Hello,

We run coffee bars in airports and shopping centres, and want to serve where we can't staff a counter. Please design a robotic coffee kiosk with two six-axis arms that pours latte art in view of the guests, from the front and both sides. We would take 100 a year at up to EUR 60,000 each.

It must roll through a doorway 1.40 m wide and 2.25 m high, take no more than 1.55 m of depth, and weigh under 550 kg. Our sites give it one 230 V, 32 A single-phase supply, and neither water nor drain. Staff call at opening and at midday to change water and milk, but one load of cups must last for 140 drinks. A drink should take no more than 90 s. Guests order on a screen and pick up the cup themselves, its base between 0.8 and 1.1 m above the floor.

Please use our bean-to-cup machine: 430 mm wide, 482 deep, 500 high, 62 kg, 14 A, on four feet spaced 350 x 270, with an outlet that it raises by 80 mm itself. Our 10 oz paper cup is 90 mm across the rim, 63 at the base and 81 high. Each arm must carry 3 kg at its tool face at any reach, and end in an ISO 9409-1-50-4-M6 face, as we will try other tools.

Guests include children, so nobody may be able to touch an arm that has power. The robot cell must satisfy ISO 10218-2. Staff wipe the inside down every evening.

We expect a maker with a general metalworking and assembly shop, used to sheet, sections, welding, machining and coating, and with regular suppliers of castings, forgings, mouldings, extrusions, glass, electronics and automation parts.

Kind regards,
Operations, coffee bars

The designer's answer:

**What the numbers ask for**

Four demands shape this kiosk: 140 cups in one load, 3 kg at full reach, no contact with a live arm, and a 2.25 m doorway. At 100 kiosks a year and EUR 60,000, I want laser-cut sheet, sawn tube and bought drives, with costly tooling only where a piece repeats many times.

The coffee machine is 430 wide, so it goes in the middle of the back wall. The arms stand in front of it, 726 apart. The cups stand beside it.

**Where 140 cups can stand**

A magazine for 80 cups stacks 600 high, or 7.5 a cup. One stack of 140 would be 1,050 high. With its dropper at 1,089 and the stack starting 60 above that, it ends at 2,199. Roof frame and cap need another 115, which makes 2,314 and misses the doorway. So there are two stations of 80, left and right of the machine.

The right arm holds the milk pitcher and the left arm a cup fork. The right station's cup is √(788² + 415²) = 891 from the left arm's base axis, and with its fork level that arm reaches about 645. A longer arm loses: 246 more reach raises the payload's moment at the shoulder from 17.6 to 24.9 N m, and the shoulder has nothing to spare. A second fork on the pitcher arm would have to swing along with the pitcher through every pour.

I bring the cup to the fork instead. A folded stainless fork on a bought rotary actuator takes the cup from the right lift and swings it through 170° on a radius of √(140² + 100²) = 172. The cup then hangs 561 from the left base axis, within reach. Stalled at 1.5 N m, the swing pushes the cup with 9 N.

**The arms**

Axis 2 to axis 3 is 260, axis 3 to axis 4 is 200, and the tool face can stand 139 from axis 4, so the lever at the shoulder is 599. The payload asks 3 × 9.81 × 0.599 = 17.6 N m, and the arm's own weight adds an estimated 29. That makes about 47 N m.

A size 25 flat strain wave reducer, 100:1, is rated at exactly 47 N m at 2,000 rpm, or 120°/s at the joint. Its motor gives 0.66 × 100 = 66 N m before losses. The brake holds 0.7 × 100 = 70. The elbow needs about 20 N m and the base only accelerates, but both get the same module, so that one set of parts serves three axes.

At axis 4 the payload asks 3 × 9.81 × 0.139 = 4.1 N m and the wrist's weight about 2 more, against 8 rated. At axis 5 the payload asks 2.6. The wrists therefore use a smaller module with a size 17 reducer. Its brake holds 30 N m.

Each arm has three modules of each size, so I need 600 housings of each size a year. Milling these T-shapes from solid wastes most of the bar, and a die with slides for each size is dear at this number. I have them investment-cast in A356 and mill the seats. Motor cases, end shields and link tubes are turned from 6061. The caps are the one moulded family, in ABS.

Joints plug together: a spigot sits in a socket, a pin clocks it, six radial M3 screws hold it and a rubber band covers their heads.

**Keeping hands and arms apart**

Slowing the arms until touch is harmless would cost the 90 s, and hot milk would still be within reach. So a glass shutter rises behind the serving arch, and two contactors keep the arms' motor supply open unless it is shut. The shutter needs about 14 N for its 1.4 kg, against 40 rated.

It must not trap fingers either. A light curtain lies in the threshold, and a soft edge tops the glass. After a trip the shutter runs on for 35 ms at 200 mm/s, which is 7 mm; the tripped edge still gives 10. Interlocks guard the rear doors, front door and side panes.

**Frame and glass**

The frame is 30 pieces of 40 x 40 tube in S235, welded in a jig and drilled from templates afterwards, so that weld distortion doesn't move the holes. The front uprights stop under the counter. The roof runs forward from four uprights, and folded 2 mm corner posts tie its front to the counter side rails.

Each arm stands on a 12 mm plate between two rails 200 apart. I allow 90 N m of tipping at peak, or 450 N up and down on the rails. At 181 from the end of a 1,088 span, a rail with a 4 mm wall bends 0.15 mm; a 2 mm wall would bend 0.25. These two rails get 4 mm and the rest 2.

On an uneven floor two diagonal casters can carry nearly everything: 470 / 2 = 235 kg each at the estimated mass, and 550 / 2 = 275 at the brief's limit, which thicker glass may bring closer. Casters for 250 would fall 25 short there, so I take casters rated at 300. On site the kiosk stands on their levelling feet.

Skins are DC01, folded and powder-coated. Counter, deck and floor pan are 304, because they get wet. The roof cap is thermoformed ABS with 2.5° of draft: one simple tool gives the rounded, bevelled shape that sheet steel would need welding and grinding for.

**Water, current and leads**

Below the counter, a steel bulkhead parts the switchgear from the water. The barrel holds 18 L, or 257 ml for each of 70 drinks. Barrel and waste tank stand in a tray of 504 × 634 × 77 = 24.6 L. The tank takes up 5.9 of that, which leaves 18.7 for a full barrel's 18. That is about 3 mm of rim, before the steel nest round the vessels takes its share, so the tray must be made deeper. Hoses have quick couplings, so either vessel comes out through the front door.

The mains load is 14 A for the coffee machine, 2.6 for the fridge and 24 V supply, and 9 for the arms: 25.6 A in all. Six motors at their rating draw (3 × 200 + 3 × 70) / 48 = 16.9 A from each arm's own 20 A supply.

The arms' leads run inside, through the 8 mm bore of each axis. Two power cores and one signal lead go from drive board to drive board, so nothing loops outside to catch milk.

**Building and servicing it**

Motors are closed first, then joined to reducers and housings; each arm is built from foot to wrist, with its leads threaded on the way and the caps last. The coated frame takes casters, floor pan and switchgear, then counter, back wall, cup stations, coffee machine and arms. Glass, front door, skins, rear doors and roof close it.

For cleaning, each side pane slides back 382. Four rear doors open 180°. To take the coffee machine out, the mullion between the doors must be unscrewed.

**Check against the brief**

- Doorway: met, 1,200 wide of 1,400 and 2,017 high of 2,250, over the roof screws.
- Depth: met, 1,375 of 1,550, from order screen to rear door handles.
- Mass under 550 kg: estimated at 470 with the present glass, to be weighed. Glass twice as thick would add 42 and load two diagonal casters with 256 each of their 300.
- Supply: met, 25.6 A of 32.
- Cups: met, 160 against 140. Water and milk for half a day: to be tested. No water or drain on site: met, with an 18 L barrel and a 19 L waste tank.
- 90 s a drink: to be tested.
- Latte art: to be tested with real milk; the model shows only the arms' movement.
- Cup height: met, base at 943, between 800 and 1,100.
- View from three sides: met, windows 1,070 wide in front and 679 at each side, 1,043 high. Order screen: met, 10.1 inch. The given coffee machine: met, 430 wide and 500 high in a bay 444 wide, whose top is 514 above the deck. Cup: met, its 90 rim in a dropper bored 92.
- ISO 9409-1-50-4-M6 tool face: met. Screw circle, dowel hole, 31.5 recess and rim follow the standard. The tool flange is 64 across, like the wrist's necks, and a tool that centres on the rim wouldn't fit over that, so its last 8 are turned down to 63 h8.
- 3 kg at any reach: to be tested. The shoulder sits at its rating with no margin, and only up to 120°/s; its top speed of 180°/s is for lighter loads. A full pitcher weighs about 1.2 kg. The arm's own 29 N m is an estimate and must be worked out from its parts; if the sum passes 47, the shoulder needs a larger reducer.
- No touch of a live arm: missed until the glass can stop an arm; the shutter and interlocks cut the motor power; the arms' stopping time is to be tested. ISO 10218-2: to be assessed.
- Evening cleaning: both side panes and the rear doors open; the reach past the arms is to be tested.
- EUR 60,000: not costed. Shared joint modules, one outside size of tube, folded sheet and a small actuator in place of a longer arm serve it.

Some weak spots stay open. Joint limits are in software, so a control fault could wind up the leads; each joint needs a hard stop. Software alone also keeps the arms off each other and off the cup swing, for which the right arm must turn aside; the controllers need safety-rated limits for that. Neither is in the model yet. The front door's stay acts on a lever of only 170, so a 50 N push at the door's edge loads it with about 320 N. Its pins, brackets and the bond of the door's stiffener must be worked out for that before release.

The worst one blocks release: a control fault could also drive an arm into the glass, with guests right behind it. Front pane, side panes and shutter must be laminated toughened glass, held so firmly that it stops an arm at full speed; its thickness has to be worked out and proved by impact, and it may cost mass, wider tracks and a shutter set further back.

The model below still has the present glass. I won't release it for building until that is changed.

design.py (build123d, millimetres) builds the pieces and their assembly, and ends with product, the parts list, where each made piece names the folder of its shop programs. Its other words: bodies: what moves as one, the first standing still; joins: how the copies of a body hold; joints: a tree, each at 0 in the pose drawn; stops: copies that meet at the end of a range; loops: pins that close a linkage; couples: gears, screws, belts and cables; rolls: how it runs on the floor; cables: drawn only; order: each copy with the way it comes from, and how far; show: about six seconds of the product at work; along: threaded on before the wire is fixed; yearly: how many are made in a year; spec: the ratings, loads, sizes and flows of such a product; drives: what moves each axis; tools: tool points with their payload. Part 1 of 5:

FILE: design.py
"""Two-arm latte-art coffee kiosk: a glazed cabinet on casters with two six-axis arms, a coffee machine and two cup stations."""

import functools
import math
from collections import defaultdict
from types import SimpleNamespace

from build123d import *


# ---- Cabinet
HALF_W, HALF_D, HEIGHT = 600, 625, 2015
CORNER_R, WINDOW_R, SEAM_X = 40, 100, 550
SKIN, SHEET, STOUT, TOOL_T, STAND_T, GLASS = 1.5, 2, 3, 4, 5, 6  # thicknesses
EDGE_BREAK = 0.3  # cut edges that a hand meets are brushed
RELIEF = 2 * SKIN + 0.5  # between two flanges of a skin; it runs on past their bends
TRIM, TRIM_SPLIT, TRIM_GAP = 14, 470, 0.3
COUNTER_Z, CEILING_Z = 857, 1900
SILL_Z, EAVES_Z, CABIN_MID = COUNTER_Z - TRIM, CEILING_Z + TRIM, (COUNTER_Z + CEILING_Z) / 2
CABIN_X, CABIN_Y = HALF_W - TRIM, HALF_D - TRIM
CABIN_LAP = 40  # posts and cabin sides run on behind the panels and the roof
REAR_LIP = 17  # side panels and pillars turn in as far as the rear uprights
WINDOW_X, WINDOW_FRONT, WINDOW_REAR, WINDOW_H = 535, -567, 112, CEILING_Z - COUNTER_Z
ROOF_BEVEL, ROOF_INSET, ROOF_WALL, ROOF_REAR_R, ROOF_BLEND, ROOF_GAP = 25, 22, 3.3, 20, 15, 2
ROOF_DRAFT = 2.5
LOCK_X, LOCK_Z = (-473, 0, 473), 798
ARCH_W, ARCH_H, ARCH_R, ARCH_EDGE = 232, 240, 101, 13
PARTITION_Y, NICHE_X, NICHE_W, NICHE_TOP, BAY_W, BAY_TOP, SILL = 140, 440, 146, 1232, 444, 1371, 12
PEDESTAL_Y, PEDESTAL_H, PEDESTAL_D, PEDESTAL_PCD, PEDESTAL_THREAD, SENSOR_WELL, SENSOR_L = -520, 86, (115, 105), 70, 10, (24, 57), 50
MENU_X, MENU_Y, MENU_Z, MENU_W, MENU_H, MENU_T, MENU_LEAN = 241, 85, 1650, 480, 427, 14, 11
SCREEN_AT, SCREEN_W, SCREEN_H, SCREEN_T, SCREEN_LEAN = (405, -677, 965), 275, 185, 24, 25
SCREEN_CROWN, SCREEN_REVEAL = 3, 6
LAMP_Y, LAMP_W, LAMP_D, LAMP_T = -362, 600, 335, 18
MACHINE_Y, MACHINE_W, OUTLET_Y, OUTLET_Z, OUTLET_TRAVEL = 108, 430, 67, 271, 80
STATION_X, DROPPER_Y, DROPPER_Z, LIFT_Y, LIFT_TRAVEL, RING_Z, RING_T = 425, 215, 1089, 300, 140, 177, 15
DROPPER_PCD, DROPPER_LEDGE, CUP_RIM, RING_PIN, RING_SCREWS = 122, 46, 78, (-38, -26), [(-18, 61), (18, 61)]
CASTER_X, CASTER_Y, CASTER_H, CASTER_TOP, CASTER_TRAIL, WHEEL_D = 405, 455, 94, 4, 62, 60

# ---- Frame, rear and bays
TUBE, TUBE_WALL, ARM_RAIL_WALL, RIVET_HOLE, CLINCH_HOLE = 40, 2, 4, (6.1, 6.8), 5.4
CASTER_PLATE, CASTER_BOLTS, ARM_PLATE = 8, 70, 12
FLOOR_Z = CASTER_H + CASTER_PLATE
SKIRT_Z, PAN_Z = FLOOR_Z - SKIN, FLOOR_Z + TUBE + SKIN
PANEL_H = SILL_Z - SKIRT_Z
LOW_Z, MID_Z, TOP_Z = FLOOR_Z + TUBE / 2, COUNTER_Z - SHEET - TUBE / 2, CEILING_Z + 1 + TUBE / 2  # rail centres
UNDER_Z, SOFFIT_Z = MID_Z - TUBE / 2, TOP_Z - TUBE / 2 - SKIN
RAIL_X, FRONT_Y, REAR_Y, CROSS_Y, BROW_Y = CABIN_X - SHEET - TUBE / 2, -CABIN_Y + SHEET + TUBE / 2, 585, PARTITION_Y + TUBE / 2, -563
INNER_X, BACK_Y = RAIL_X - TUBE / 2, REAR_Y + TUBE / 2
DECK_SEAM, STAND_Y, RINSER_Y, BEARER_X, MID_RAIL_Y = 166, 345, 20, 175, -130
TRACK_W, TRACK_H, TRACK_WALL, TRACK_STOP, TRACK_ROOM, TRACK_Y = 9.4, 14, 1.5, 3, 10, (-585, REAR_Y - TUBE / 2)
TRACK_X, PARTITION_X, PANE_Y = CABIN_X - SHEET - TRACK_W / 2, INNER_X - TRACK_ROOM, (TRACK_Y[0] + TRACK_STOP, CROSS_Y + TUBE / 2)
PANE_TRAVEL, BOLT_THROW, PANE_HEADROOM, FRONT_PANE_TOP, SHIM = TRACK_Y[1] - TRACK_STOP - PANE_Y[1], 10, 5, CEILING_Z + 6, 2
PANE_W, PANE_H, BOLT_D, BOLT_PLAY = PANE_Y[1] - PANE_Y[0], TOP_Z - TUBE / 2 - SHEET - PANE_HEADROOM - COUNTER_Z, 8, 4
PIVOT, PIVOT_Z, PIVOT_SCREWS, DOOR_LOCK_AT, KEYHOLE = (SEAM_X - 8, 6 - HALF_D), (200, 740), 24, (-193.5, -110), (15, 9)
DOOR_SWING, STIFFENER_Z, STIFFENER_H = 90, (228, FLOOR_Z + PANEL_H / 2), 14
STAY_X, STAY_Z, STAY_W, STAY_PLAY, STAY_PIN = (252, 342), 180, 20, 0.4, (5, 7, 7, 4)  # x on the frame and on the door; the pin's thread and shoulder, each with its length
STAY_LEG, STAY_FOOT, STAY_HOLE, STAY_BRACKET_W = 65, 34, 22, 70
SHUTTER_Y, SHUTTER_W, SHUTTER_Z, SHUTTER_TRAVEL, SHUTTER_SLOT, HATCH_RAIL = -595, 250, 520, 240, (262, 10), 380
GUIDE_L, GUIDE_W, GUIDE_T, GUIDE_SCREWS, GUIDE_PLAY, SLIDE_SCREWS, HOLDER_H = 300, 16, 6, 282, 0.6, 60, 40
EDGE_H = 17
EDGE_Z = COUNTER_Z + GUIDE_T - EDGE_H
SWITCHES, SWITCH_SCREWS, TAG_Z = {"hatch": (95, FRONT_Y + 11), "front": (-380, FRONT_Y - 11)}, 44, UNDER_Z - 24
TAG_W, TAG_H, TAG_T, TAG_R, TAG_SPACER = 36, 24, 5, 3, 8
DOOR_X, DOOR_W, DOOR_H, DOOR_Z, HINGE_X, HINGE_Z, HANDLE_X, HANDLE_SPAN = 320, 480, 900, (554, 1460), 568, 330, 190, 128
DOOR_T, DOOR_OPEN = HALF_D - BACK_Y - SHEET, 180
CROWN_W, CROWN_Y = 148, HALF_D - 6  # the mullion's raised middle
MULLION_W, FAN_Z, STOP_Z, ISOLATOR_Z, GLAND_Z, INTERLOCK_X, INTERLOCK_Z = 212, (420, 1700), 1450, 700, 230, 98, (770, 1244)
RESET_Z, KEY_Z, RELEASE_X, RELEASE_Y = 1515, 1580, 490, -490
PLATE_X, PLATE_Y, DIN_Z, DIN_Y, DIN_L, DIN_SCREWS = -14, (-460, 500), (615, 432, 250), 190, 580, (-275, -100, 100, 275)
PLATE_PORTS, PORT_Z, PORT_D, PLATE_GAP = (-190, 300), 775, 50, 4
HOOD_Z, HOOD_REACH, HOOD_FALL, HOOD_L, LANE_X, DRIP_LOOP, WIRE_ROOM = 724, 184, 8, 610, 200, 20, 32
ANGLE_LEG, ANGLE_W, ANGLE_HOLE, DECK_LIP, COLLAR_H = 45, 40, 30, 12, 25
DUCT_L, DUCT_W, DUCT_H, DUCT_X, DUCT_Z = 800, 40, 30, 318, (1000, 1860)
EARTH_H, DOOR_STUD_X, STRAP_DROP, CLEAT_Y = 10, 210, 230, 450
DRY_PORT, WET_PORT, MENU_PORT_Z, LEAD_PORT_D = (290, 225), (-250, 380), MENU_Z + 11, 20
CONTROLLER_Y, CONTROLLER_SOCKET, PUMP_Y, PUMP_OUTLET, FRIDGE_AT, FRIDGE_W = (-380, -110), (-85, 0, 150), -70, (15, -50, 94), (-300, 335), 330
TRAY_AT, TRAY_W, TRAY_L, TRAY_H, TRAY_WALL = (-278, -197), 510, 640, 80, 3
BARREL_AT, BARREL_D, BARREL_H, TANK_AT, TANK_SIZE, TANK_NECK, COUPLING_H = (-366, -355), 270, 470, (-130, -275), (170, 450, 260), (0, -175, 280), 40
TRAY_Z, NEST_Z, LEAK_SENSORS = PAN_Z + TRAY_WALL, PAN_Z + TRAY_H, [(-280, 60), (-250, 450)]
CAMERA_AT, CURTAIN_Y, CURTAIN_PORT, SCREEN_PORT = (-275, 1400), -607, (85, -604.5), (448, -545)
CURTAIN_PORT_D, SLEEVE_D, SLEEVE_BORE, SLEEVE_L = 4.2, 4, 3, SHEET + TUBE

# ---- Cup swing, which brings the right station's cups to the left arm
SWING_AT, SWING_TURN, SWING_ASIDE, SWING_H, SWING_W, SWING_POST_X = (285, 115), 170, 50, 140, 24, 34
SWING_BORE, SWING_MOUTH, SWING_TINE, SWING_PLAY = 87.5, 86, 18, 0.3
SWING_MOTOR, SWING_FLANGE, SWING_SCREWS = (42, 60, 4), (78, 46, 4), 64  # width, length and corner; length, width and thickness
TABLE_D, TABLE_Z, TABLE_JOURNAL, TABLE_PCD, TABLE_THREAD, TABLE_PILOT, TABLE_PIN = 42, (30, 40), 30, 28, 8, 12, 4
WAITING = {"right base": 35, "right shoulder": -15, "right elbow": -65}  # the right arm, turned out of the swing's way

# ---- Arms
ARM_X, ARM_Y, ARM_RAIL_Y = 363, -200, (-300, -100)
RISER, RISER_W, ARM_PLUG_H = 8, 150, 50
FOOT_D, FOOT_H, FOOT_PCD, FOOT_SEAT, FOOT_TURN, FOOT_DOWEL = 124, 97, 108, 24, 65, 8
FOOT_BOSS, DOWEL_BOSS, DOWEL_ANGLES = 20, 12, (45, 225)
UPPER_ARM, FOREARM = 260, 200
BRANCH_Z, CAP_SLANT, CAP_WALL, CAP_DISH = 52, 24, 2, 0.5
GASKET_T, CAP_GAP = 2, 1.4  # the foam is squeezed 30 %
CAP_DRAFT = 0.6
GATE_D, GATE_STUB = 2.6, 0.2  # what the sprue leaves inside the cap's crown
ELBOW_X, ELBOW_Z = 62, 56
GAP, BAND_W, BAND_WALL, COLLAR = 1, 8, 3, 4
TOOL_L, TOOL_SOCKET_Z, TOOL_ROOM = 37, 19, (36, 26)
TOOL_PCD, TOOL_RIM, TOOL_RECESS, TOOL_THREAD, TOOL_DOWEL = 50, (63, 8), (31.5, 6), 11, 7  # ISO 9409-1-50-4-M6
AXES = "base", "shoulder", "elbow", "wrist 1", "wrist 2", "wrist 3"
POSES = {"left": (-7, -31, 95, -91, 22, -38), "right": (148, 59, -130, 82, 117, -6)}  # degrees from the arm stretched upright
PITCHER_AT, PITCHER_H, PITCHER_D, HANDLE_REACH, CLAMP_SPAN = (0, 0, 62), 132, (100, 88), 72, 28
CLAMP_L, CLAMP_W, CLAMP_T, CLAMP_R, CLAMP_GROOVE = 42, 24, 7.5, 4, (18.4, 1.5)
HANDLE_PIN = 4, 8
GRIP_X = PITCHER_AT[0] + HANDLE_REACH  # the inside of the pitcher's handle
FORK_AT, FORK_D, FORK_BORE, FORK_MOUTH, FORK_TINE, FORK_FOLD = (120, -18, 30), 104, 82, 77, 24, (36, 64)

# ---- Inside a joint, along its axis from the housing's output face
SOCKET_DEPTH, SEAM_SCREW_Z, POCKET_Z, PILOT_D, PILOT_Z = 9, -5.5, -3, 22, 18
SEAL_W, OUTPUT_Z, GEAR_Z, SPLINE_Z, WAVE_Z, WEB_Z, CASE_Z = 5, 6, 8, 19.5, 28.5, 36, 40
INNER_SEAL, NOSE_ROOM = (13, 19, 3), (16, 13)  # land, seat and width; diameter and floor
CIRCLIP_GROOVE, CIRCLIP_T = (13.4, 1.1), 1  # DIN 471, 14
NOSE_D, FRONT_BEARING_Z, CORE_Z, SHIELD_Z, REAR_BEARING_Z = 32, 38, (47, 59), 63, 62
BOARD_BORE, BOARD_HOLE, NOTCH_Y, NOTCH_R, HEAD_R, ENCODER_GAP = 14, 2.7, (6, 18), 1.5, 13, 0.4
BRAKE_Z, DISC_Z, RINGS_Z, BOARD_Z, BOARD_T, CAP_POST = (69, 79.5), (75, 77), (87, 92), 96, 1.6, 8
HUB_D, HUB_Z, RING_BORE, HUB_SCREW_Z, RING_HUB_D, RING_SCREW_Z = 26, (80, 89.5), 22, 82.5, 15, 93.7
HUB_SET_SCREW, RING_SET_SCREW = (2.5, 6, 1.3), (2, 3, 0.9)  # thread, length and key
BEARING_D, BEARING_BORE, BEARING_W, BEARING_SEAT = 24, 15, 5, 24.02  # 6802-2RS: pressed on the shaft, bonded in an H7 seat; it keeps the reducer's grease off the brake
TUBE_BEARING_D, TUBE_BEARING_W, TUBE_BEARING_SEAT = 15, 4, 15.02  # 6700: slides on the cable tube, bonded in the encoder hub
SHAFT_Z, SHAFT_END_D, SHAFT_FLAT, SHAFT_BORE, ROTOR_BORE, LAND_Z, FLAT_Z = (14, 85), 14, 6.6, 11, 17, 25, (35.5, 71)
CABLE_TUBE, CABLE_BORE, CABLE_BODY, CABLE_TOP, LEAD_HOLE, RATIO = 10, 8, 10.4, 95.5, 5, 100
MOTOR_LEAD, LEAD_SPREAD, MOTOR_PLUG_R, BRAKE_LEAD, BRAKE_LEAD_R, PULLER_PCD = 235, 10, 24, 130, 18, 26
POWER_PLUG, POLE_PITCH, BUS_Z, WINDOW_Z = (16, 9.6, 4.6), 5, 100, 73.5
POWER_LEGS = (-14, POLE_PITCH / 2, 2.4), (-14, -POLE_PITCH / 2, 2.4), (-7.5, -1.5, 1.6)  # plus, minus and anchor: place from the plugs' ends, and hole
CLIP_X, CLIP_SPAN, CLIP_HOLE = 1.3, 9.6, 1.6
SLIP, PRESS, DOWEL_GRIP, BOND, LEAD_IN, STOCK = 0.04, 0.01, 0.02, 0.05, 0.5, 0.8
CABLE_SEAT, CABLE_JOURNAL, CABLE_STEP, CABLE_MOUTH = CABLE_TUBE + DOWEL_GRIP + PRESS, CABLE_TUBE - PRESS, SHAFT_Z[1] - 1, 0.4
PITCH = {2: 0.4, 2.5: 0.45, 3: 0.5, 4: 0.7, 5: 0.8, 6: 1, 8: 1.25, 12: 1}
CASE_THREADS, SEAM_SCREWS, SEAM_HOLE, CAP_HOLE, CAP_SEAT = (9, 6.5), 6, (3.2, 6.8), 2.9, BOARD_Z + BOARD_T + CAP_POST
SEAM_PIN, PIN_SEAT, PIN_SLOT = (4, 8), 4.3, 7
BOARD_STANDOFF, CAP_STANDOFF = (BOARD_Z - BRAKE_Z[0], 11, 7.5), (CAP_POST, 6, 5.5)  # length, stud and depth of thread

# Outside: d, neck, reach, rim, top, edge, dish, waist
LARGE = SimpleNamespace(name="Large", d=94, neck=90, reach=70, rim=80, top=114, edge=6, dish=50, waist=68, flare=24, tube_bore=62, socket=82, cored=79, room=87, seal=87, land=70,
                        pocket=60, gear=85, race=66, flex=64, bolts=78, posts=72, hub=44, hub_screw=4, screws=12, stator=65, rotor=38, brake=50, brake_pcd=43, leads=28,
                        board=82, notch=28, watts=200, rated=47, peak=82)
SMALL = SimpleNamespace(name="Small", d=68, neck=64, reach=53, rim=76, top=110, edge=4, dish=36, waist=50, flare=18, tube_bore=44, socket=56, cored=53, room=61, seal=60, land=45,
                        pocket=40, gear=58, race=42, flex=44, bolts=52, posts=52, hub=31, hub_screw=3, screws=8, stator=46, rotor=26, brake=40, brake_pcd=33, leads=20,
                        board=60, notch=16, watts=70, rated=8, peak=28)
UPPER_TUBE, FORE_TUBE = UPPER_ARM - 2 * LARGE.reach, FOREARM - ELBOW_X - SMALL.reach

CUT = Mode.SUBTRACT
X, Y, Z = Vector(1, 0, 0), Vector(0, 1, 0), Vector(0, 0, 1)
SIDES = (-1, 1)


# ---------------------------------------------------------------- Places
def polar(radius, angle):
    return radius * math.cos(math.radians(angle)), radius * math.sin(math.radians(angle))


def grid(wide, high, x=0, y=0):
    return [(x + i * wide / 2, y + k * high / 2) for i in SIDES for k in SIDES]


def facing(point, way):
    """A place on a face, with z out of the material."""
    return Plane(point, z_dir=way).location


def bolt_circle(pcd, count, start, z, way=Z):
    return [facing((*polar(pcd / 2, start + 360 * k / count), z), way) for k in range(count)]


def ring_of(size, pcd, z):
    """A ring of screws that go in from the output side."""
    return bolt_circle(pcd, size.screws, 180 / size.screws, z, -Z)


def posts_of(size, z):
    return bolt_circle(size.posts, 3, 60, z)


def lead_holes(size, z):
    """Two ways out of a motor, each for three of its six leads."""
    return [Pos(*polar(size.leads, MOTOR_LEAD + s * LEAD_SPREAD), z) for s in SIDES]


def radial(size, d, seam=Location()):
    """The radial screws of a seam, on diameter d."""
    return [seam * Rot(0, 0, 360 * (k + 0.5) / SEAM_SCREWS) * Pos(d / 2, 0, SEAM_SCREW_Z) * Rot(0, 90, 0) for k in range(SEAM_SCREWS)]


def clocking(d, seam=Location()):
    """The radial pin that clocks a seam, on diameter d."""
    return seam * facing((-d / 2, 0, SEAM_SCREW_Z), -X)


def branch_seam(size):
    return Pos(size.reach + GAP, 0, BRANCH_Z) * Rot(0, 90, 0)


def tube_seams(length):
    return Pos(0, 0, GAP), Pos(0, 0, length - GAP) * Rot(180, 0, 0)


def rim_plane(size, lift=0):
    return Plane(Pos(0, 0, size.rim + lift) * Rot(0, -CAP_SLANT, 0))


def side_on(x, y=0, z=0):
    """Drawn as seen from the right: x toward the rear, y up."""
    return Plane((x, y, z), x_dir=Y, z_dir=X).location


def face_on(y, x=0, z=0, way=1):
    """Drawn upright across the kiosk, with z toward the rear (way 1) or the front."""
    return Plane((x, y, z), x_dir=-way * X, z_dir=way * Y).location


def spot(place, x=0, y=0, z=0):
    return (place * Pos(x, y, z)).position


def along(place, way=Z):
    return spot(place, *way) - place.position


def local(place, places):
    return [place.inverse() * p for p in places]


MOUTH = Pos(0, 0, -GAP) * Rot(180, 0, 0)  # between a seam and a piece whose socket opens at z = 0
ELBOW_SEAM = Pos(ELBOW_X + GAP, 0, ELBOW_Z) * Rot(0, 90, 0)
FOOT_SEAM = Pos(0, 0, FOOT_H + GAP)
HUB_SCREW, RING_SCREW = facing((HUB_D / 2, 0, HUB_SCREW_Z), X), facing((RING_HUB_D / 2, 0, RING_SCREW_Z), X)
BUS_PLUGS = Pos(0, -10) * Rot(0, 0, 90), Pos(12, 12.5)  # on a drive board: in and out
CAN_PLUGS = Pos(-9.5, -19) * Rot(0, 0, 90), Pos(9, -9) * Rot(0, 0, 90)
# The two cores of an arm's motor bus and its signal lead: the ends of their plugs on a board, and their places in the hollow axis and in the branch's window
CORES = [SimpleNamespace(d=d, colour=colour, power=plugs is BUS_PLUGS, inlet=plugs[0] * Pos(0, pole), outlet=plugs[1] * Pos(0, pole), axis=axis, window=window)
         for d, colour, plugs, pole, axis, window in ((2.7, "red", BUS_PLUGS, POLE_PITCH / 2, (-1.4, 0.8), 8.5),
                                                      (2.7, "black", BUS_PLUGS, -POLE_PITCH / 2, (1.4, 0.8), 5),
                                                      (2.2, "white", CAN_PLUGS, 0, (0, -1.6), 1.5))]
CLIP_PEGS = [(CLIP_X, s * CLIP_SPAN / 2) for s in SIDES]
HANDLE_SEAT = facing((GRIP_X, 0, PITCHER_AT[2]), X)
TOOL_SOCKET = facing((0, -SMALL.neck / 2, TOOL_SOCKET_Z), -Y)
FEET = [Pos(s * ARM_X, ARM_Y, COUNTER_Z + RISER) * Rot(0, 0, FOOT_TURN) for s in SIDES]
MENUS = [Pos(s * MENU_X, MENU_Y, MENU_Z) * Rot(90 + MENU_LEAN, 0, 0) for s in SIDES]
SCREEN = Pos(SCREEN_AT) * Rot(90 - SCREEN_LEAN, 0, 0)
PUMP = Pos(-CASTER_X, PUMP_Y, NEST_Z)
SWING = Pos(*SWING_AT, COUNTER_Z)
TABLE_SCREWS, TABLE_PEGS = bolt_circle(TABLE_PCD, 3, 0, TABLE_Z[1]), [(TABLE_PILOT, 0), (TABLE_PIN, -TABLE_PCD / 2)]
CONTROLLERS = [Pos(CASTER_X, y, PAN_Z) for y in CONTROLLER_Y]
BREWER, FRIDGE = Pos(0, MACHINE_Y, COUNTER_Z), Pos(*FRIDGE_AT, PAN_Z)
# The heels of the loose angles that hold bulkhead, coffee machine and fridge: x along the foot, z along the slotted leg
ANGLES = {
    "plate": [Pos(PLATE_X - SHEET, y, UNDER_Z) * Rot(0, 180, 0) for y in (*ARM_RAIL_Y, CROSS_Y)],
    "machine": [BREWER * Pos(s * MACHINE_W / 2, 410) * Rot(0, 0, 90 - 90 * s) for s in SIDES],
    "fridge": [FRIDGE * Pos(-FRIDGE_W / 2, s * 120) * Rot(0, 0, 180) for s in SIDES],
}
ANGLE_FOOT, ANGLE_SLOT = facing((ANGLE_HOLE, 0, TOOL_T), Z), facing((TOOL_T, 0, ANGLE_HOLE), X)
SCREEN_BOSSES = grid(SCREEN_W - 20, SCREEN_H - 36)
DOORS = {f"{level} {side} door": (s, z) for s, side in zip(SIDES, ("left", "right")) for z, level in zip(DOOR_Z, ("lower", "upper"))}
ROOF_REACH = 54
ROOF_BRACKETS = [Pos(x, y, TOP_Z + TUBE / 2) * Rot(0, 0, 180 * (x > 0)) for x, y in grid(2 * RAIL_X, 900) + [(-ROOF_REACH, MID_RAIL_Y), (-ROOF_REACH, CROSS_Y)]]
ROOF_SCREWS = [tuple(spot(place, ROOF_REACH))[:2] for place in ROOF_BRACKETS]
EARTH_STUDS = {
    "plate": facing((PLATE_X, 470, 530), X), "mullion": facing((50, CROWN_Y - SHEET, 580), -Y),
    "counter": facing((150, -400, COUNTER_Z - SHEET), -Z), "deck": facing((260, 380, COUNTER_Z - SHEET), -Z),
}
FRAME_STUDS = {(s, z): facing((s * INNER_X, REAR_Y, z + STRAP_DROP), -s * X) for s, z in DOORS.values()}
PANEL_STUDS = {s: facing((s * (HALF_W - SKIN - SHEET), CLEAT_Y, UNDER_Z - 24), -s * X) for s in SIDES}  # on a cleat, so that no weld marks the skin
FRONT_STUDS = facing((INNER_X - TUBE, FRONT_Y + TUBE, 640), -X), facing((490, SKIN - HALF_D, 340), Y)  # on the frame and on the door
# The heels of the door stay's brackets, on the base rail and on the door's lower stiffener, and the seats of their pins
STAY_HEELS = (Pos(STAY_X[0], FRONT_Y - TUBE / 2 - TOOL_T, STAY_Z) * Rot(0, 0, 90) * Rot(180, 0, 0),
              Pos(STAY_X[1], 1.5 * SKIN + STIFFENER_H - HALF_D, STAY_Z - TOOL_T) * Rot(0, 0, 90))
STAY_PINS = [Vector(*tuple(spot(heel, STAY_HOLE))[:2], STAY_Z) for heel in STAY_HEELS]
STAY_SHUT, STAY_OPEN = [(Vector(PIVOT) + (STAY_PINS[1] - Vector(PIVOT)).rotate(Axis.Z, angle) - STAY_PINS[0]).length for angle in (0, DOOR_SWING)]
OTHER_SIDE = Pos(0, 0, CABIN_MID) * Rot(0, 180, 0) * Pos(0, 0, -CABIN_MID)  # posts and pillars serve both sides, upside down

# Seats of the M4 button screws that hold the skins and fittings
FIXINGS = {
    "pan": [facing((x, y, PAN_Z), Z) for x in (-450, -150, 150, 450) for y in (FRONT_Y, REAR_Y)],
    "plate foot": [facing((0, y, PAN_Z + SHEET), Z) for y in (-400, 60, 440)],
    **{f"{name} angles": [heel * ANGLE_FOOT for heel in heels] for name, heels in ANGLES.items()},
    **{f"{name} slots": [heel * ANGLE_SLOT for heel in heels] for name, heels in ANGLES.items()},
    "hood": [facing((PLATE_X + SKIN, y, HOOD_Z + 12), X) for y in (-50, 220, 460)],
    "rails": [facing((PLATE_X + 1, DIN_Y + y, z), X) for z in DIN_Z for y in DIN_SCREWS],
    "controllers": [facing((CASTER_X, y + s * 112, PAN_Z + SHEET), Z) for y in CONTROLLER_Y for s in SIDES],
    "pump": [facing((-CASTER_X, PUMP_Y + s * 95, NEST_Z + SHEET), Z) for s in SIDES],
    "counter": [facing((s * x, y, COUNTER_Z), Z) for s in SIDES for x, y in ((RAIL_X, -420), (RAIL_X, 40), (220, FRONT_Y))],
    "rinser": [facing((s * 112, RINSER_Y, COUNTER_Z + SKIN), Z) for s in SIDES],
    "deck": [facing((s * x, y, COUNTER_Z), Z) for s in SIDES for x, y in ((260, DECK_SEAM + 7), (450, REAR_Y))],
    "lifts": [facing((s * STATION_X + k * 43, LIFT_Y, COUNTER_Z + 4), Z) for s in SIDES for k in SIDES],
    "stands": [facing((s * STATION_X + k * 55, STAND_Y + 32, COUNTER_Z + STAND_T), Z) for s in SIDES for k in SIDES],
    "swing": [SWING * Pos(s * SWING_SCREWS / 2, 0, SWING_FLANGE[2]) for s in SIDES],
    "partition foot": [facing((s * 300, PARTITION_Y + 14, COUNTER_Z + SKIN), Z) for s in SIDES],
    "partition sides": [facing((s * (PARTITION_X - SHIM - SKIN), CROSS_Y, z), -s * X) for s in SIDES for z in (950, 1400, 1800)],
    "menus": [facing((x, PARTITION_Y + SKIN, z), Y) for s in SIDES for x, z in grid(100, 170, s * MENU_X, MENU_Z + 3)],
    "ceiling": [facing((s * x, y, SOFFIT_Z), -Z) for s in SIDES for x, y in ((RAIL_X, -400), (RAIL_X, 0), (340, BROW_Y), (340, MID_RAIL_Y))],
    "posts": [facing((s * CABIN_X, y, z), s * X) for s in SIDES for y in (-555, -495) for z in (SILL_Z - TRIM, EAVES_Z + TRIM)],
    "cabin sides": [facing((s * CABIN_X, y, z), s * X) for s in SIDES for y in (220, 500) for z in (SILL_Z - TRIM, EAVES_Z + TRIM)],
    "lower cleats": [facing((s * RAIL_X, y, FLOOR_Z + TUBE + SHEET), Z) for s in SIDES for y in (-CLEAT_Y, CLEAT_Y)],
    "cleats": [facing((s * RAIL_X, y, UNDER_Z - SHEET), -Z) for s in SIDES for y in (-CLEAT_Y, CLEAT_Y)],
    "pivots": [facing((INNER_X + STOUT, FRONT_Y + TUBE, z + s * PIVOT_SCREWS / 2), X) for z in PIVOT_Z for s in SIDES],
    "guides": [facing((s * GUIDE_SCREWS / 2, SHUTTER_Y, z), way) for z, way in ((COUNTER_Z + GUIDE_T, Z), (UNDER_Z - GUIDE_T, -Z)) for s in SIDES],
    "slide": [facing((s * SLIDE_SCREWS / 2, FRONT_Y + TUBE / 2 + TOOL_T, MID_Z), Y) for s in SIDES],
    "switches": [facing((x + s * SWITCH_SCREWS / 2, y, UNDER_Z - STOUT), -Z) for x, y in SWITCHES.values() for s in SIDES],
    "mullion": [facing((s * 96, BACK_Y + SHEET, z), Y) for s in SIDES for z in (LOW_Z, MID_Z, TOP_Z)],
    "hinges": [facing((s * HINGE_X, BACK_Y + STOUT, z + k * HINGE_Z + e * 52), Y) for s, z in DOORS.values() for k in SIDES for e in SIDES],
    "roof brackets": [facing(spot(place, z=SHEET), Z) for place in ROOF_BRACKETS],
    "screen stand": [facing((SCREEN_AT[0] + s * 20, FRONT_Y, COUNTER_Z + STAND_T), Z) for s in SIDES],
}


def fixings(place, *names):
    return local(place, [p for name in names for p in FIXINGS[name]])


def across(y, z):
    return 2 * INNER_X, Pos(0, y, z)


def lengthwise(x, z, front):
    rear = REAR_Y - TUBE / 2
    return rear - front, Pos(x, (front + rear) / 2, z) * Rot(0, 0, 90)


def upright(x, y, bottom, top):
    return top - bottom, Pos(x, y, (bottom + top) / 2) * Rot(0, 0, 180 * (x < 0)) * Rot(0, -90, 0)


# The tubes of the welded frame: length and place of each copy
FRAME = {
    "Runner": [lengthwise(s * CASTER_X, LOW_Z, FRONT_Y + TUBE / 2) for s in (0, -1, 1)],
    "Base rail": [across(y, LOW_Z) for y in (FRONT_Y, REAR_Y)],
    "Front upright": [upright(s * (RAIL_X - TUBE), FRONT_Y + TUBE, FLOOR_Z, MID_Z + TUBE / 2) for s in SIDES],
    "Rear upright": [upright(s * RAIL_X, REAR_Y, FLOOR_Z, TOP_Z + TUBE / 2) for s in SIDES],
    "Base side rail": [lengthwise(s * RAIL_X, LOW_Z, BROW_Y - TUBE / 2) for s in SIDES],
    "Counter side rail": [lengthwise(s * RAIL_X, MID_Z, BROW_Y - TUBE / 2) for s in SIDES],
    "Front rail": [(INNER_X - HATCH_RAIL / 2, Pos(s * (INNER_X + HATCH_RAIL / 2) / 2, FRONT_Y, MID_Z)) for s in SIDES],
    "Hatch rail": [(HATCH_RAIL, Pos(0, FRONT_Y, MID_Z))],
    "Counter rail": [across(REAR_Y, MID_Z)],
    "Partition rail": [across(CROSS_Y, MID_Z)],
    "Deck bearer": [lengthwise(s * BEARER_X, MID_Z, CROSS_Y + TUBE / 2) for s in SIDES],
    "Arm rail": [across(y, MID_Z) for y in ARM_RAIL_Y],
    "Cabin upright": [upright(s * (RAIL_X - TRACK_ROOM), CROSS_Y, MID_Z + TUBE / 2, TOP_Z - TUBE / 2) for s in SIDES],
    "Roof side rail": [lengthwise(s * RAIL_X, TOP_Z, BROW_Y - TUBE / 2) for s in SIDES],
    "Roof rail": [across(y, TOP_Z) for y in (BROW_Y, MID_RAIL_Y, CROSS_Y, REAR_Y)],
}

# Switchgear on the three DIN rails: rail, place along y, width, height, depth
SWITCHGEAR = {
    "Terminal block": (0, [425], 50, 70, 45), "Residual-current breaker": (0, [375], 36, 85, 70), "Breaker": (0, [340, 320, 300], 18, 85, 70),
    "Contactor": (0, [262, 215], 45, 80, 85), "Safety relay": (0, [178, 153, 128, 103], 23, 100, 110), "Guard terminals": (0, [64], 50, 70, 45),
    "IO module": (0, [-20], 110, 90, 60),
    "Arm supply": (1, [390, 250], 110, 125, 150), "Arm fuse": (1, [150], 36, 90, 100), "Arm contactor": (1, [90, 30], 45, 80, 85), "Logic fuse": (1, [-30], 36, 90, 100),
    "Control supply": (2, [400], 63, 125, 115), "Control fuse": (2, [318], 72, 90, 100), "Lift driver": (2, [255, 220, 185], 30, 110, 80),
    "Computer": (2, [60], 180, 130, 60), "Network switch": (2, [-65], 50, 110, 80),
}
STOP_RELAY, HATCH_RELAY, GUARD_RELAY, SHUTTER_RELAY = range(4)
END_CLAMP = 9, 45, 35
CLAMPED = [("Terminal block", 1), *((name, -1) for name in ("IO module", "Logic fuse", "Network switch")),
           *((name, s) for name in ("Arm supply", "Control supply", "Computer") for s in SIDES)]


# ---------------------------------------------------------------- Features
def block(x0, x1, y0, y1, z0, z1, r=0, plane=Plane.XY, mode=Mode.ADD):
    """A rectangle with corners of radius r, extruded from z0 to z1."""
    with BuildSketch(plane.offset(z0)) as outline:
        with Locations(((x0 + x1) / 2, (y0 + y1) / 2)):
            RectangleRounded(x1 - x0, y1 - y0, r) if r else Rectangle(x1 - x0, y1 - y0)
    extrude(outline.sketch, z1 - z0, dir=plane.z_dir, mode=mode)


def slab(wide, high, z0, z1, r=0, plane=Plane.XY, mode=Mode.ADD):
    block(-wide / 2, wide / 2, -high / 2, high / 2, z0, z1, r, plane, mode)


def disc(d, z0, z1, bore=0, at=((0, 0),), plane=Plane.XY, mode=Mode.ADD):
    """Circles or rings, extruded from z0 to z1."""
    with BuildSketch(plane.offset(z0)) as outline:
        with Locations(*at):
            Circle(d / 2)
            if bore:
                Circle(bore / 2, mode=CUT)
    extrude(outline.sketch, z1 - z0, dir=plane.z_dir, mode=mode)


def slot(length, wide, z0, z1, at=(0, 0), plane=Plane.XY):
    with BuildSketch(plane.offset(z0)) as outline:
        with Locations(at):
            SlotOverall(length, wide)
    extrude(outline.sketch, z1 - z0, dir=plane.z_dir, mode=CUT)


def outline_of(points, plane):
    with BuildSketch(plane) as outline:
        with BuildLine():
            Polyline(*points, close=True)
        make_face()
    return outline.sketch


def prism(points, z0, z1, plane=Plane.XY, mode=Mode.ADD):
    extrude(outline_of(points, plane.offset(z0)), z1 - z0, dir=plane.z_dir, mode=mode)


def turned(*steps, mode=Mode.ADD):
    """A half section of (diameter, z), or (diameter, z, chamfer), revolved about z."""
    corners, points = [Vector(s[0] / 2, s[1]) for s in steps], []
    for k, (corner, step) in enumerate(zip(corners, steps)):
        beside = corners[k - 1], corners[(k + 1) % len(corners)]
        points += [corner + (b - corner).normalized() * step[2] for b in beside] if len(step) > 2 else [corner]
    revolve(outline_of(points, Plane.XZ), Axis.Z, mode=mode)


def holes(places, d, depth, blind=False, sink=0):
    """Drilled holes; a blind one ends in the drill's point."""
    mouth = [(sink + 0.4, 0.2), (d, (d - sink) / 2)] if sink else [(d, 0)]
    with BuildPart() as tool:
        turned((0, mouth[0][1]), *mouth, (d, -depth), (0, -depth - 0.3 * d * blind))
    with Locations(*places):
        add(tool.part, mode=CUT)


def blind_threads(places, d, depth):
    holes(places, d, depth)
    holes(places, d - PITCH[d], depth + 3 * PITCH[d], blind=True)


def seam_holes(size, seam):
    """Countersunk holes in a socket's wall, and the slot for the spigot's pin, which the band covers."""
    holes(radial(size, size.neck, seam), SEAM_HOLE[0], 6, sink=SEAM_HOLE[1])
    half = (SEAM_PIN[0] + SLIP) / 2
    block(-size.neck / 2 - 1, 1 - size.socket / 2, -half, half, -GAP - PIN_SLOT, 0, plane=Plane(seam), mode=CUT)


def tube_pins(size, length):
    """A link tube's far end has a pin hole for the left arm and one for the right."""
    near, far = tube_seams(length)
    return [clocking(size.socket, seam) for seam in (near, far, far * Rot(0, 0, 180))]


def pin_holes(places):
    holes(places, SEAM_PIN[0] - DOWEL_GRIP, PIN_SEAT, blind=True)


def strip(points, t, z0, z1, r=None, plane=Plane.XY):
    """Bent sheet along a centre line, with inside radius r."""
    line, r = [Vector(p) for p in points], r or t
    ways = [(b - a).normalized() for a, b in zip(line, line[1:])]
    with BuildSketch(plane.offset(z0)) as section:
        with BuildLine():
            for side in SIDES:
                at = line[0] + Z.cross(ways[0]) * (side * t / 2)
                for corner, before, after in zip(line[1:], ways, ways[1:]):
                    turn, hand = math.radians(before.get_angle(after)), math.copysign(1, before.cross(after).Z)
                    centre = corner + (after - before).normalized() * ((r + t / 2) / math.cos(turn / 2))
                    arc = [centre - Z.cross(w).normalized() * (hand * (r + t / 2) - side * t / 2) for w in (before, before + after, after)]
                    Line(at, arc[0])
                    ThreePointArc(*arc)
                    at = arc[2]
                Line(at, line[-1] + Z.cross(ways[-1]) * (side * t / 2))
            for end in (0, -1):
                Line(*[line[end] + Z.cross(ways[end]) * (side * t / 2) for side in SIDES])
        make_face()
    extrude(section.sketch, z1 - z0, dir=plane.z_dir)


def flange(way, at, lo, hi, t, height, r=None):
    """Folds an edge of a plate on z = 0 upward. Its outside lies at `at` along way; it spans lo to hi on the other axis."""
    plane = Plane((0, 0, 0), x_dir=way, z_dir=way.cross(Z))
    ends = sorted(v * (plane.z_dir.X + plane.z_dir.Y) for v in (lo, hi))
    strip([(at - (r or t) - t - 1, t / 2), (at - t / 2, t / 2), (at - t / 2, height)], t, *ends, r, plane)


def break_edges(part, size):
    """Chamfers a sheet piece's cut edges on both sides; size 0 leaves them as the laser does."""
    beside = defaultdict(list)
    for face in part.faces():
        for edge in face.edges():
            beside[edge].append(face)
    sides = list(part.faces().sort_by(SortBy.AREA)[-2:])
    for face in sides:  # each side runs on round the bends
        for edge in face.outer_wire().edges():
            sides += [other for other in beside[edge] if other not in sides and other.normal_at(edge @ 0.5).dot(face.normal_at(edge @ 0.5)) > 0.999]
    if size:
        chamfer([edge for edge, pair in beside.items() if sum(face in sides for face in pair) == 1], size)


def rod(d, start, end):
    way = Vector(end) - Vector(start)
    disc(d, 0, way.length, plane=Plane(start, z_dir=way))


def d_bore(z0, z1):
    """The bore of a hub that the rotor shaft drives by its flat."""
    with BuildSketch(Plane.XY.offset(z0)) as outline:
        Circle((SHAFT_END_D + BOND) / 2)
        with Locations((SHAFT_FLAT + BOND / 2 + 5, 0)):
            Rectangle(10, 20, mode=CUT)
    extrude(outline.sketch, z1 - z0, mode=CUT)


# ---------------------------------------------------------------- Joint modules: made pieces
def branch_room(size, stock=0):
    """The hollow of a housing's side branch: closed toward the reducer, open toward the board."""
    with BuildPart() as part:
        disc(size.cored, 0, size.reach + 30, at=[(0, BRANCH_Z)], plane=Plane.YZ)
        disc(size.socket - 2 * stock, size.reach - SOCKET_DEPTH + stock, size.reach + 30, at=[(0, BRANCH_Z)], plane=Plane.YZ)
        disc(size.room, 0, size.top, mode=CUT)
        disc(size.room + 4, 0, CASE_Z + 3, mode=CUT)
    return part.part


def housing_outside(size, stock=0):
    """The T-shaped skin; a casting has stock on the faces that are machined."""
    with BuildPart() as part:
        disc(size.d, -stock, size.top, plane=Plane.XY.rotated((0, 0, 180)))
        disc(size.neck, 0, size.reach + stock, at=[(0, BRANCH_Z)], plane=Plane.YZ)
        fillet(part.edges().filter_by(GeomType.BSPLINE), 2.5)
        split(bisect_by=rim_plane(size), keep=Keep.BOTTOM)
    return part.part


def housing(size):
    with BuildPart() as part:
        add(housing_outside(size))
        turned((0, 0), (size.seal + 2 * LEAD_IN, 0), (size.seal, LEAD_IN), (size.seal, SEAL_W), (size.gear, SEAL_W), (size.gear, WEB_Z), (NOSE_D, WEB_Z),
               (NOSE_D, CASE_Z), (size.gear + 1, CASE_Z), (size.gear + 1, BRANCH_Z), (0, BRANCH_Z), mode=CUT)
        disc(size.room, CASE_Z + STOCK, size.top, mode=CUT)
        add(branch_room(size), mode=CUT)
        chamfer(part.faces().sort_by(Axis.X)[-1].inner_wires()[0].edges(), LEAD_IN)
        holes(ring_of(size, size.bolts, WEB_Z), 3.4, CASE_Z - WEB_Z)
        seam_holes(size, branch_seam(size))
    return part.part


def cap_dome(size, wall=0):
    """The cap's outside, or with a wall the room under it, before the slanted rim is cut."""
    low = size.rim - size.d / 2 * math.tan(math.radians(CAP_SLANT)) - 2
    taper = 2 * (size.top - wall - low) * math.tan(math.radians(CAP_DRAFT))
    with BuildPart() as part:
        turned((0, low), (size.d - 2 * wall, low), (size.d - 2 * wall - taper, size.top - wall), (0, size.top - wall))
        fillet(part.edges().sort_by(Axis.Z)[-1], size.edge - wall)
        turned((0, size.top), (size.dish, size.top), (size.dish - 2 * CAP_DISH, size.top - CAP_DISH), (0, size.top - CAP_DISH), mode=CUT)
        with Locations(*posts_of(size, CAP_SEAT + CAP_WALL - wall)):  # screw wells outside, their bosses inside
            Cone(2.6 + 0.8 * wall, 2.9 + 0.8 * wall, 12, align=(Align.CENTER, Align.CENTER, Align.MIN), mode=CUT)
    return part.part


def cap(size):
    with BuildPart() as part:
        add(cap_dome(size))
        add(cap_dome(size, CAP_WALL), mode=CUT)
        split(bisect_by=rim_plane(size, CAP_GAP), keep=Keep.TOP)
        holes(posts_of(size, size.top), CAP_HOLE, 10)
        disc(GATE_D, size.top - CAP_WALL - GATE_STUB, size.top - CAP_WALL)
    return part.part


def cap_gasket(size):
    """A flat ring that lies on the housing's slanted rim"""
    stretch = 1 / math.cos(math.radians(CAP_SLANT))
    with BuildPart() as part:
        with BuildSketch():
            for d, mode in ((size.d - 0.6, Mode.ADD), (size.room + 1.4, CUT)):
                Ellipse(stretch * d / 2, d / 2, mode=mode)
        extrude(amount=GASKET_T)
    return part.part


def seam_band(size):
    """Its bore is smaller than the neck that it is stretched over."""
    with BuildPart() as part:
        disc(size.d, -GAP - BAND_W, -GAP, size.d - 2 * BAND_WALL)
    return part.part

def output_flange(size):
    """Spigot for the next part, land for the outer seal, and a pilot through the output bearing that holds the inner seal"""
    end, spigot, pilot, (_, seat, wide), (room, floor) = -GAP - SOCKET_DEPTH, size.socket - SLIP, PILOT_D - SLIP, INNER_SEAL, NOSE_ROOM
    with BuildPart() as part:
        turned((CABLE_TUBE, POCKET_Z), (size.pocket, POCKET_Z), (size.pocket, end, LEAD_IN), (spigot, end, LEAD_IN), (spigot, -GAP), (size.land, -GAP),
               (size.land, OUTPUT_Z, 1), (pilot, OUTPUT_Z), (pilot, PILOT_Z, LEAD_IN), (seat, PILOT_Z, 0.3), (seat, PILOT_Z - wide), (room, PILOT_Z - wide),
               (room, floor), (CABLE_TUBE, floor))
        holes(ring_of(size, size.hub, POCKET_Z), size.hub_screw + 0.4, OUTPUT_Z - POCKET_Z)
        holes(radial(size, size.socket), 3, 12)
        pin_holes([clocking(size.socket)])
    return part.part


def motor_case(size):
    """Holds the stator and the front bearing; the reducer's screws draw it onto the housing's web"""
    nose, seat, floor = NOSE_D - SLIP, size.stator + BOND, CORE_Z[0] - 3
    with BuildPart() as part:
        turned((BEARING_D - 2.5, WEB_Z + 0.5), (nose, WEB_Z + 0.5, LEAD_IN), (nose, CASE_Z), (size.gear, CASE_Z, LEAD_IN), (size.gear, SHIELD_Z, LEAD_IN),
               (seat, SHIELD_Z, LEAD_IN), (seat, CORE_Z[0]), (size.stator - 2, CORE_Z[0]), (size.stator - 2, floor), (BEARING_SEAT, floor, LEAD_IN),
               (BEARING_SEAT, FRONT_BEARING_Z), (BEARING_D - 2.5, FRONT_BEARING_Z))
        blind_threads(ring_of(size, size.bolts, CASE_Z), 3, CASE_THREADS[0])
        blind_threads(posts_of(size, SHIELD_Z), 2.5, CASE_THREADS[1])
    return part.part


def end_shield(size):
    """Closes the motor, holds the rear bearing and carries the brake"""
    lip = REAR_BEARING_Z + BEARING_W + 0.3
    with BuildPart() as part:
        turned((BEARING_SEAT, SHIELD_Z - 1.5, LEAD_IN), (size.stator, SHIELD_Z - 1.5, LEAD_IN), (size.stator, SHIELD_Z), (size.gear, SHIELD_Z),
               (size.gear, BRAKE_Z[0], LEAD_IN), (BEARING_D - 2.5, BRAKE_Z[0]), (BEARING_D - 2.5, lip), (BEARING_SEAT, lip))
        holes(posts_of(size, BRAKE_Z[0]), 2.9, 8)
        holes(bolt_circle(size.brake_pcd, 2, 90, BRAKE_Z[0]), 2.5, 8)
        holes(lead_holes(size, BRAKE_Z[0]), LEAD_HOLE, 8)
    return part.part


def shaft_blank():
    seat, collar, land = BEARING_BORE + PRESS, FRONT_BEARING_Z + BEARING_W, INNER_SEAL[0]
    with BuildPart() as part:
        turned((SHAFT_BORE, SHAFT_Z[0]), (land, SHAFT_Z[0], 0.4), (land, LAND_Z), (SHAFT_END_D, LAND_Z + 1), (SHAFT_END_D, FLAT_Z[0]), (seat, FLAT_Z[0], 0.3),
               (seat, collar), (19, collar), (19, CORE_Z[0]), (ROTOR_BORE - BOND, CORE_Z[0]), (ROTOR_BORE - BOND, REAR_BEARING_Z, 0.3), (seat, REAR_BEARING_Z),
               (seat, FLAT_Z[1], 0.3), (SHAFT_END_D, FLAT_Z[1]), (SHAFT_END_D, SHAFT_Z[1], 0.3), (SHAFT_BORE, SHAFT_Z[1]))
    return part.part


def make_rotor_shaft():
    """Hollow, with a land for the inner seal, a bonding seat with a flat and a circlip for the wave generator, and a flat for brake and encoder"""
    with BuildPart() as part:
        add(shaft_blank())
        disc(BEARING_BORE, WAVE_Z - CIRCLIP_GROOVE[1], WAVE_Z, CIRCLIP_GROOVE[0], mode=CUT)
        block(SHAFT_FLAT, 10, -5, 5, LAND_Z, FLAT_Z[0], mode=CUT)
        block(SHAFT_FLAT, 10, -5, 5, FLAT_Z[1], SHAFT_Z[1], mode=CUT)
    return part.part


def make_cable_tube():
    """Pressed into the output flange up to its shoulder, with a bearing at its far end. It keeps the cores off the rotor and carries the output encoder"""
    with BuildPart() as part:
        turned((CABLE_BORE, POCKET_Z, CABLE_MOUTH), (CABLE_SEAT, POCKET_Z, 0.3), (CABLE_SEAT, NOSE_ROOM[1]), (CABLE_BODY, NOSE_ROOM[1]), (CABLE_BODY, CABLE_STEP - 1),
               (CABLE_JOURNAL, CABLE_STEP), (CABLE_JOURNAL, CABLE_TOP, 0.3), (CABLE_BORE, CABLE_TOP, CABLE_MOUTH))
    return part.part


def make_encoder_hub():
    """Set-screwed to the rotor shaft's flat. It keeps the brake disc on, and holds the motor encoder's ring and the cable tube's bearing"""
    (low, high), bore, seat = HUB_Z, SHAFT_END_D + SLIP, RING_BORE - BOND
    with BuildPart() as part:
        turned((bore, low, 0.3), (HUB_D, low, LEAD_IN), (HUB_D, RINGS_Z[0]), (seat, RINGS_Z[0]), (seat, high, 0.3), (TUBE_BEARING_SEAT, high, 0.3),
               (TUBE_BEARING_SEAT, high - TUBE_BEARING_W), (bore, high - TUBE_BEARING_W))
        holes([HUB_SCREW], 2.5, 8)
    return part.part


def drive_board(size):
    """Round servo drive with a hole for the axial cable and a notch for the branch cable"""
    with BuildPart() as part:
        disc(size.board, 0, BOARD_T, BOARD_BORE)
        block(size.notch, 50, *NOTCH_Y, 0, BOARD_T, NOTCH_R, mode=CUT)
        holes(posts_of(size, BOARD_T), BOARD_HOLE, BOARD_T)
        for x, y, d in (*POWER_LEGS, *((*peg, CLIP_HOLE) for peg in CLIP_PEGS)):
            holes([plug * Pos(x, y, BOARD_T) for plug in BUS_PLUGS], d, BOARD_T)
    return part.part


# ---------------------------------------------------------------- Joint modules: bought pieces
def roller_track(d):
    return [(d, 10.5), (d + 5, 13), (d, 15.5)]


def output_bearing_outer(size):
    with BuildPart() as part:
        turned((size.gear - SLIP, SPLINE_Z), (size.gear - SLIP, GEAR_Z), (size.race + 0.1, GEAR_Z), *roller_track(size.race + 0.1), (size.race + 0.1, SPLINE_Z))
        holes(ring_of(size, size.bolts, GEAR_Z), 3.4, SPLINE_Z - GEAR_Z)
    return part.part


def output_bearing_inner(size):
    with BuildPart() as part:
        turned((PILOT_D, SPLINE_Z - 1), (PILOT_D, OUTPUT_Z, LEAD_IN), (size.race, OUTPUT_Z), *roller_track(size.race), (size.race, SPLINE_Z - 1))
        holes(ring_of(size, size.hub, OUTPUT_Z), size.hub_screw, 10)
    return part.part


def circular_spline(size):
    with BuildPart() as part:
        turned((size.flex + 2, SPLINE_Z), (size.gear - SLIP, SPLINE_Z), (size.gear - SLIP, WEB_Z, LEAD_IN), (size.flex + 0.1, WEB_Z), (size.flex + 0.1, WAVE_Z),
               (size.flex + 2, WAVE_Z))
        holes(ring_of(size, size.bolts, SPLINE_Z), 3.4, WEB_Z - SPLINE_Z)
    return part.part


def flexspline(size):
    with BuildPart() as part:
        disc(size.flex, SPLINE_Z - 1, FLAT_Z[0], NOSE_ROOM[0])
        disc(size.flex - 1.2, SPLINE_Z + 1, FLAT_Z[0], mode=CUT)
    return part.part


def wave_generator(size):
    """Bonded to the shaft with oil-proof retaining compound, which fills the gap round seat and flat: 10 N m at 5 MPa, against 1.1 at peak. Two holes take a puller."""
    with BuildPart() as part:
        disc(size.flex - 1.3, WAVE_Z, FLAT_Z[0])
        d_bore(WAVE_Z, FLAT_Z[0])
        holes(bolt_circle(PULLER_PCD, 2, 90, FLAT_Z[0]), 3, FLAT_Z[0] - WAVE_Z)
    return part.part


def make_circlip():
    """DIN 471, 14 x 1; its gap lies over the shaft's flat."""
    eyes = [polar(8.5, s * 17) for s in SIDES]
    with BuildPart() as part:
        disc(17, 0, CIRCLIP_T, at=[(-0.3, 0)])
        disc(3.5, 0, CIRCLIP_T, at=eyes)
        disc(CIRCLIP_GROOVE[0], 0, CIRCLIP_T, mode=CUT)
        disc(1.7, 0, CIRCLIP_T, at=eyes, mode=CUT)
        block(0, 12, -0.6, 0.6, 0, CIRCLIP_T, mode=CUT)
    return part.part


def make_inner_seal():
    """Keeps the reducer's grease out of the hollow shaft. Drawn free."""
    land, seat, wide = INNER_SEAL
    with BuildPart() as part:
        turned((seat + 0.2, 0, 0.3), (seat + 0.2, wide), (seat - 1.6, wide), (seat - 1.6, 1), (land + 2.4, 1), (land + 1.6, 2.6), (land - 0.4, 2.6), (land - 0.4, 1.9), (land + 1, 0))
    return part.part


def lip_seal(size):
    """Drawn free: its rim is larger than its seat, and its lip smaller than the land."""
    rim, lip = size.seal + 0.3, size.land - 0.8
    with BuildPart() as part:
        turned((rim, 0), (rim, SEAL_W, 0.4), (size.seal - 2.5, SEAL_W), (size.seal - 2.5, 1.5), (size.land + 4, 1.5), (size.land + 3, 4), (lip, 4), (lip, 3), (size.land + 2, 0))
    return part.part


def stator(size):
    with BuildPart() as part:
        disc(size.stator, *CORE_Z, size.rotor + 1)
        disc(size.stator - 3, CORE_Z[0] - 2.5, CORE_Z[1] + 2, size.rotor + 1)  # end windings
    return part.part


def rotor(size):
    with BuildPart() as part:
        disc(size.rotor, *CORE_Z, ROTOR_BORE)
        chamfer(part.edges().sort_by(SortBy.LENGTH).filter_by(GeomType.CIRCLE)[:2], 0.3)
    return part.part


def brake(size):
    with BuildPart() as part:
        disc(size.brake, *BRAKE_Z, 18)
        disc(size.brake - 13, DISC_Z[0] - 0.1, DISC_Z[1] + 0.1, mode=CUT)
        holes(bolt_circle(size.brake_pcd, 2, 90, BRAKE_Z[1]), 2.9, 11)
        holes(bolt_circle(size.brake_pcd, 2, 90, BRAKE_Z[1]), 5, 3.5)
        if size.leads <= size.brake / 2:  # grooves in the rim for the motor's leads
            holes(lead_holes(size, BRAKE_Z[1]), LEAD_HOLE, 11)
    return part.part


def brake_disc(size):
    with BuildPart() as part:
        disc(17.4, FLAT_Z[1], HUB_Z[0])
        disc(size.brake - 14, *DISC_Z)
        d_bore(FLAT_Z[1], HUB_Z[0])
    return part.part


def make_bearing_outer_ring():
    with BuildPart() as part:
        turned((21, 0), (BEARING_D, 0, 0.3), (BEARING_D, BEARING_W, 0.3), (21, BEARING_W), (21, BEARING_W - 0.3), (18, BEARING_W - 0.3), (18, 0.3), (21, 0.3))
    return part.part


def make_bearing_inner_ring():
    with BuildPart() as part:
        turned((BEARING_BORE, 0, 0.3), (17.9, 0), (17.9, BEARING_W), (BEARING_BORE, BEARING_W, 0.3))
    return part.part


def make_tube_bearing_outer_ring():
    d, w = TUBE_BEARING_D, TUBE_BEARING_W
    with BuildPart() as part:
        turned((13.6, 0), (d, 0, 0.15), (d, w, 0.15), (13.6, w), (13.6, w - 0.3), (11.5, w - 0.3), (11.5, 0.3), (13.6, 0.3))
    return part.part


def make_tube_bearing_inner_ring():
    with BuildPart() as part:
        turned((CABLE_TUBE, 0, 0.15), (11.4, 0), (11.4, TUBE_BEARING_W), (CABLE_TUBE, TUBE_BEARING_W, 0.15))
    return part.part


def make_motor_encoder_ring():
    with BuildPart() as part:
        disc(31, *RINGS_Z, RING_BORE)
    return part.part


def make_output_encoder_ring():
    """Its hub stops on the bearing's inner ring."""
    bore, low, high = CABLE_TUBE + PRESS, HUB_Z[1], RINGS_Z[1]
    with BuildPart() as part:
        turned((bore, low, 0.2), (11.4, low), (11.4, low + 0.5), (20, low + 0.5), (20, high), (RING_HUB_D, high), (RING_HUB_D, CABLE_TOP), (bore, CABLE_TOP))
        holes([RING_SCREW], 2, 4)
    return part.part


def make_encoder_read_head():
    """Hangs from the board to its air gap over both magnet rings"""
    with BuildPart() as part:
        slab(9, 9, 0, BOARD_Z - RINGS_Z[1] - ENCODER_GAP)
    return part.part


def make_bus_plug():
    """A two-pole header on two contact legs and an anchor leg, with its plugs, which pass the hollow axis one by one. The cores leave at x = 0.

    Plus is a round plug of 4.2 and minus a square one of 3.4, 4.8 over its corners: neither enters the other's cavity.
    """
    (length, wide, high), level = POWER_PLUG, BUS_Z - BOARD_Z - BOARD_T
    with BuildPart() as part:
        block(-length, -5, -wide / 2, wide / 2, 0, high)
        disc(4.2, -5, 0, at=[(POLE_PITCH / 2, level)], plane=Plane.YZ)
        block(-5, 0, -POLE_PITCH / 2 - 1.7, 1.7 - POLE_PITCH / 2, level - 1.7, level + 1.7)
        for x, y, d in POWER_LEGS:
            disc(d - 0.3, -BOARD_T - 0.8, 0, at=[(x, y)])
    return part.part


def make_core_clip():
    """A saddle that snaps into the board behind a pair of bus plugs. It keeps them in, and takes the pull and twist of their cores."""
    level, d = BUS_Z - BOARD_Z - BOARD_T, CORES[0].d
    with BuildPart() as part:
        block(CLIP_X - 1, CLIP_X + 1, -CLIP_SPAN / 2 - 1, CLIP_SPAN / 2 + 1, 0, POWER_PLUG[2])
        for y in (-POLE_PITCH / 2, POLE_PITCH / 2):
            block(y - d / 2, y + d / 2, -d, level + d / 2, 0, 2 * CLIP_X, d / 2 - 0.1, Plane.YZ, CUT)
        disc(CLIP_HOLE - 0.1, -BOARD_T, 0, at=CLIP_PEGS)
        with Locations(*[(x, y, -BOARD_T) for x, y in CLIP_PEGS]):
            Cone(0.5, CLIP_HOLE / 2 + 0.3, 1, align=(Align.CENTER, Align.CENTER, Align.MAX))
    return part.part


def make_can_plug():
    """Side-entry header with its whole plug, 5 x 4.2, which passes the hollow axis; the signal lead leaves at x = 0."""
    with BuildPart() as part:
        block(-6.5, -1.5, -3.5, 3.5, 0, 4.3)
        block(-1.5, 0, -2.5, 2.5, 0.1, 4.3)
    return part.part


def make_arm_plug():
    """Ends an arm's lead at its controller, and passes the cable way under the foot."""
    with BuildPart() as part:
        turned((0, -10), (23, -10, 0.5), (23, 0), (26, 0), (26, 18), (21, 18), (21, ARM_PLUG_H, 3), (0, ARM_PLUG_H))
    return part.part


def make_motor_plug():
    """Side-entry header with its whole plug; the leads leave at x = 0."""
    with BuildPart() as part:
        block(-9, -1.5, -8.2, 8.2, 0, 2)
        block(-1.5, 0, -7.5, 7.5, 0.1, 2)
    return part.part


def make_brake_plug():
    with BuildPart() as part:
        slab(3.2, 4.3, 0, 5)
        block(1.6, 2.1, -0.6, 0.6, 1, 5)
    return part.part


def make_lead_bush():
    with BuildPart() as part:
        disc(LEAD_HOLE - BOND, -7, 0, 3.8)
    return part.part


def standoff(length, stud, thread):
    with BuildPart() as part:
        with BuildSketch():
            RegularPolygon(2.25, 6, major_radius=False)
        extrude(amount=length)
        disc(2.5, -stud, 0)
        disc(2.5, length - thread, length, mode=CUT)
    return part.part
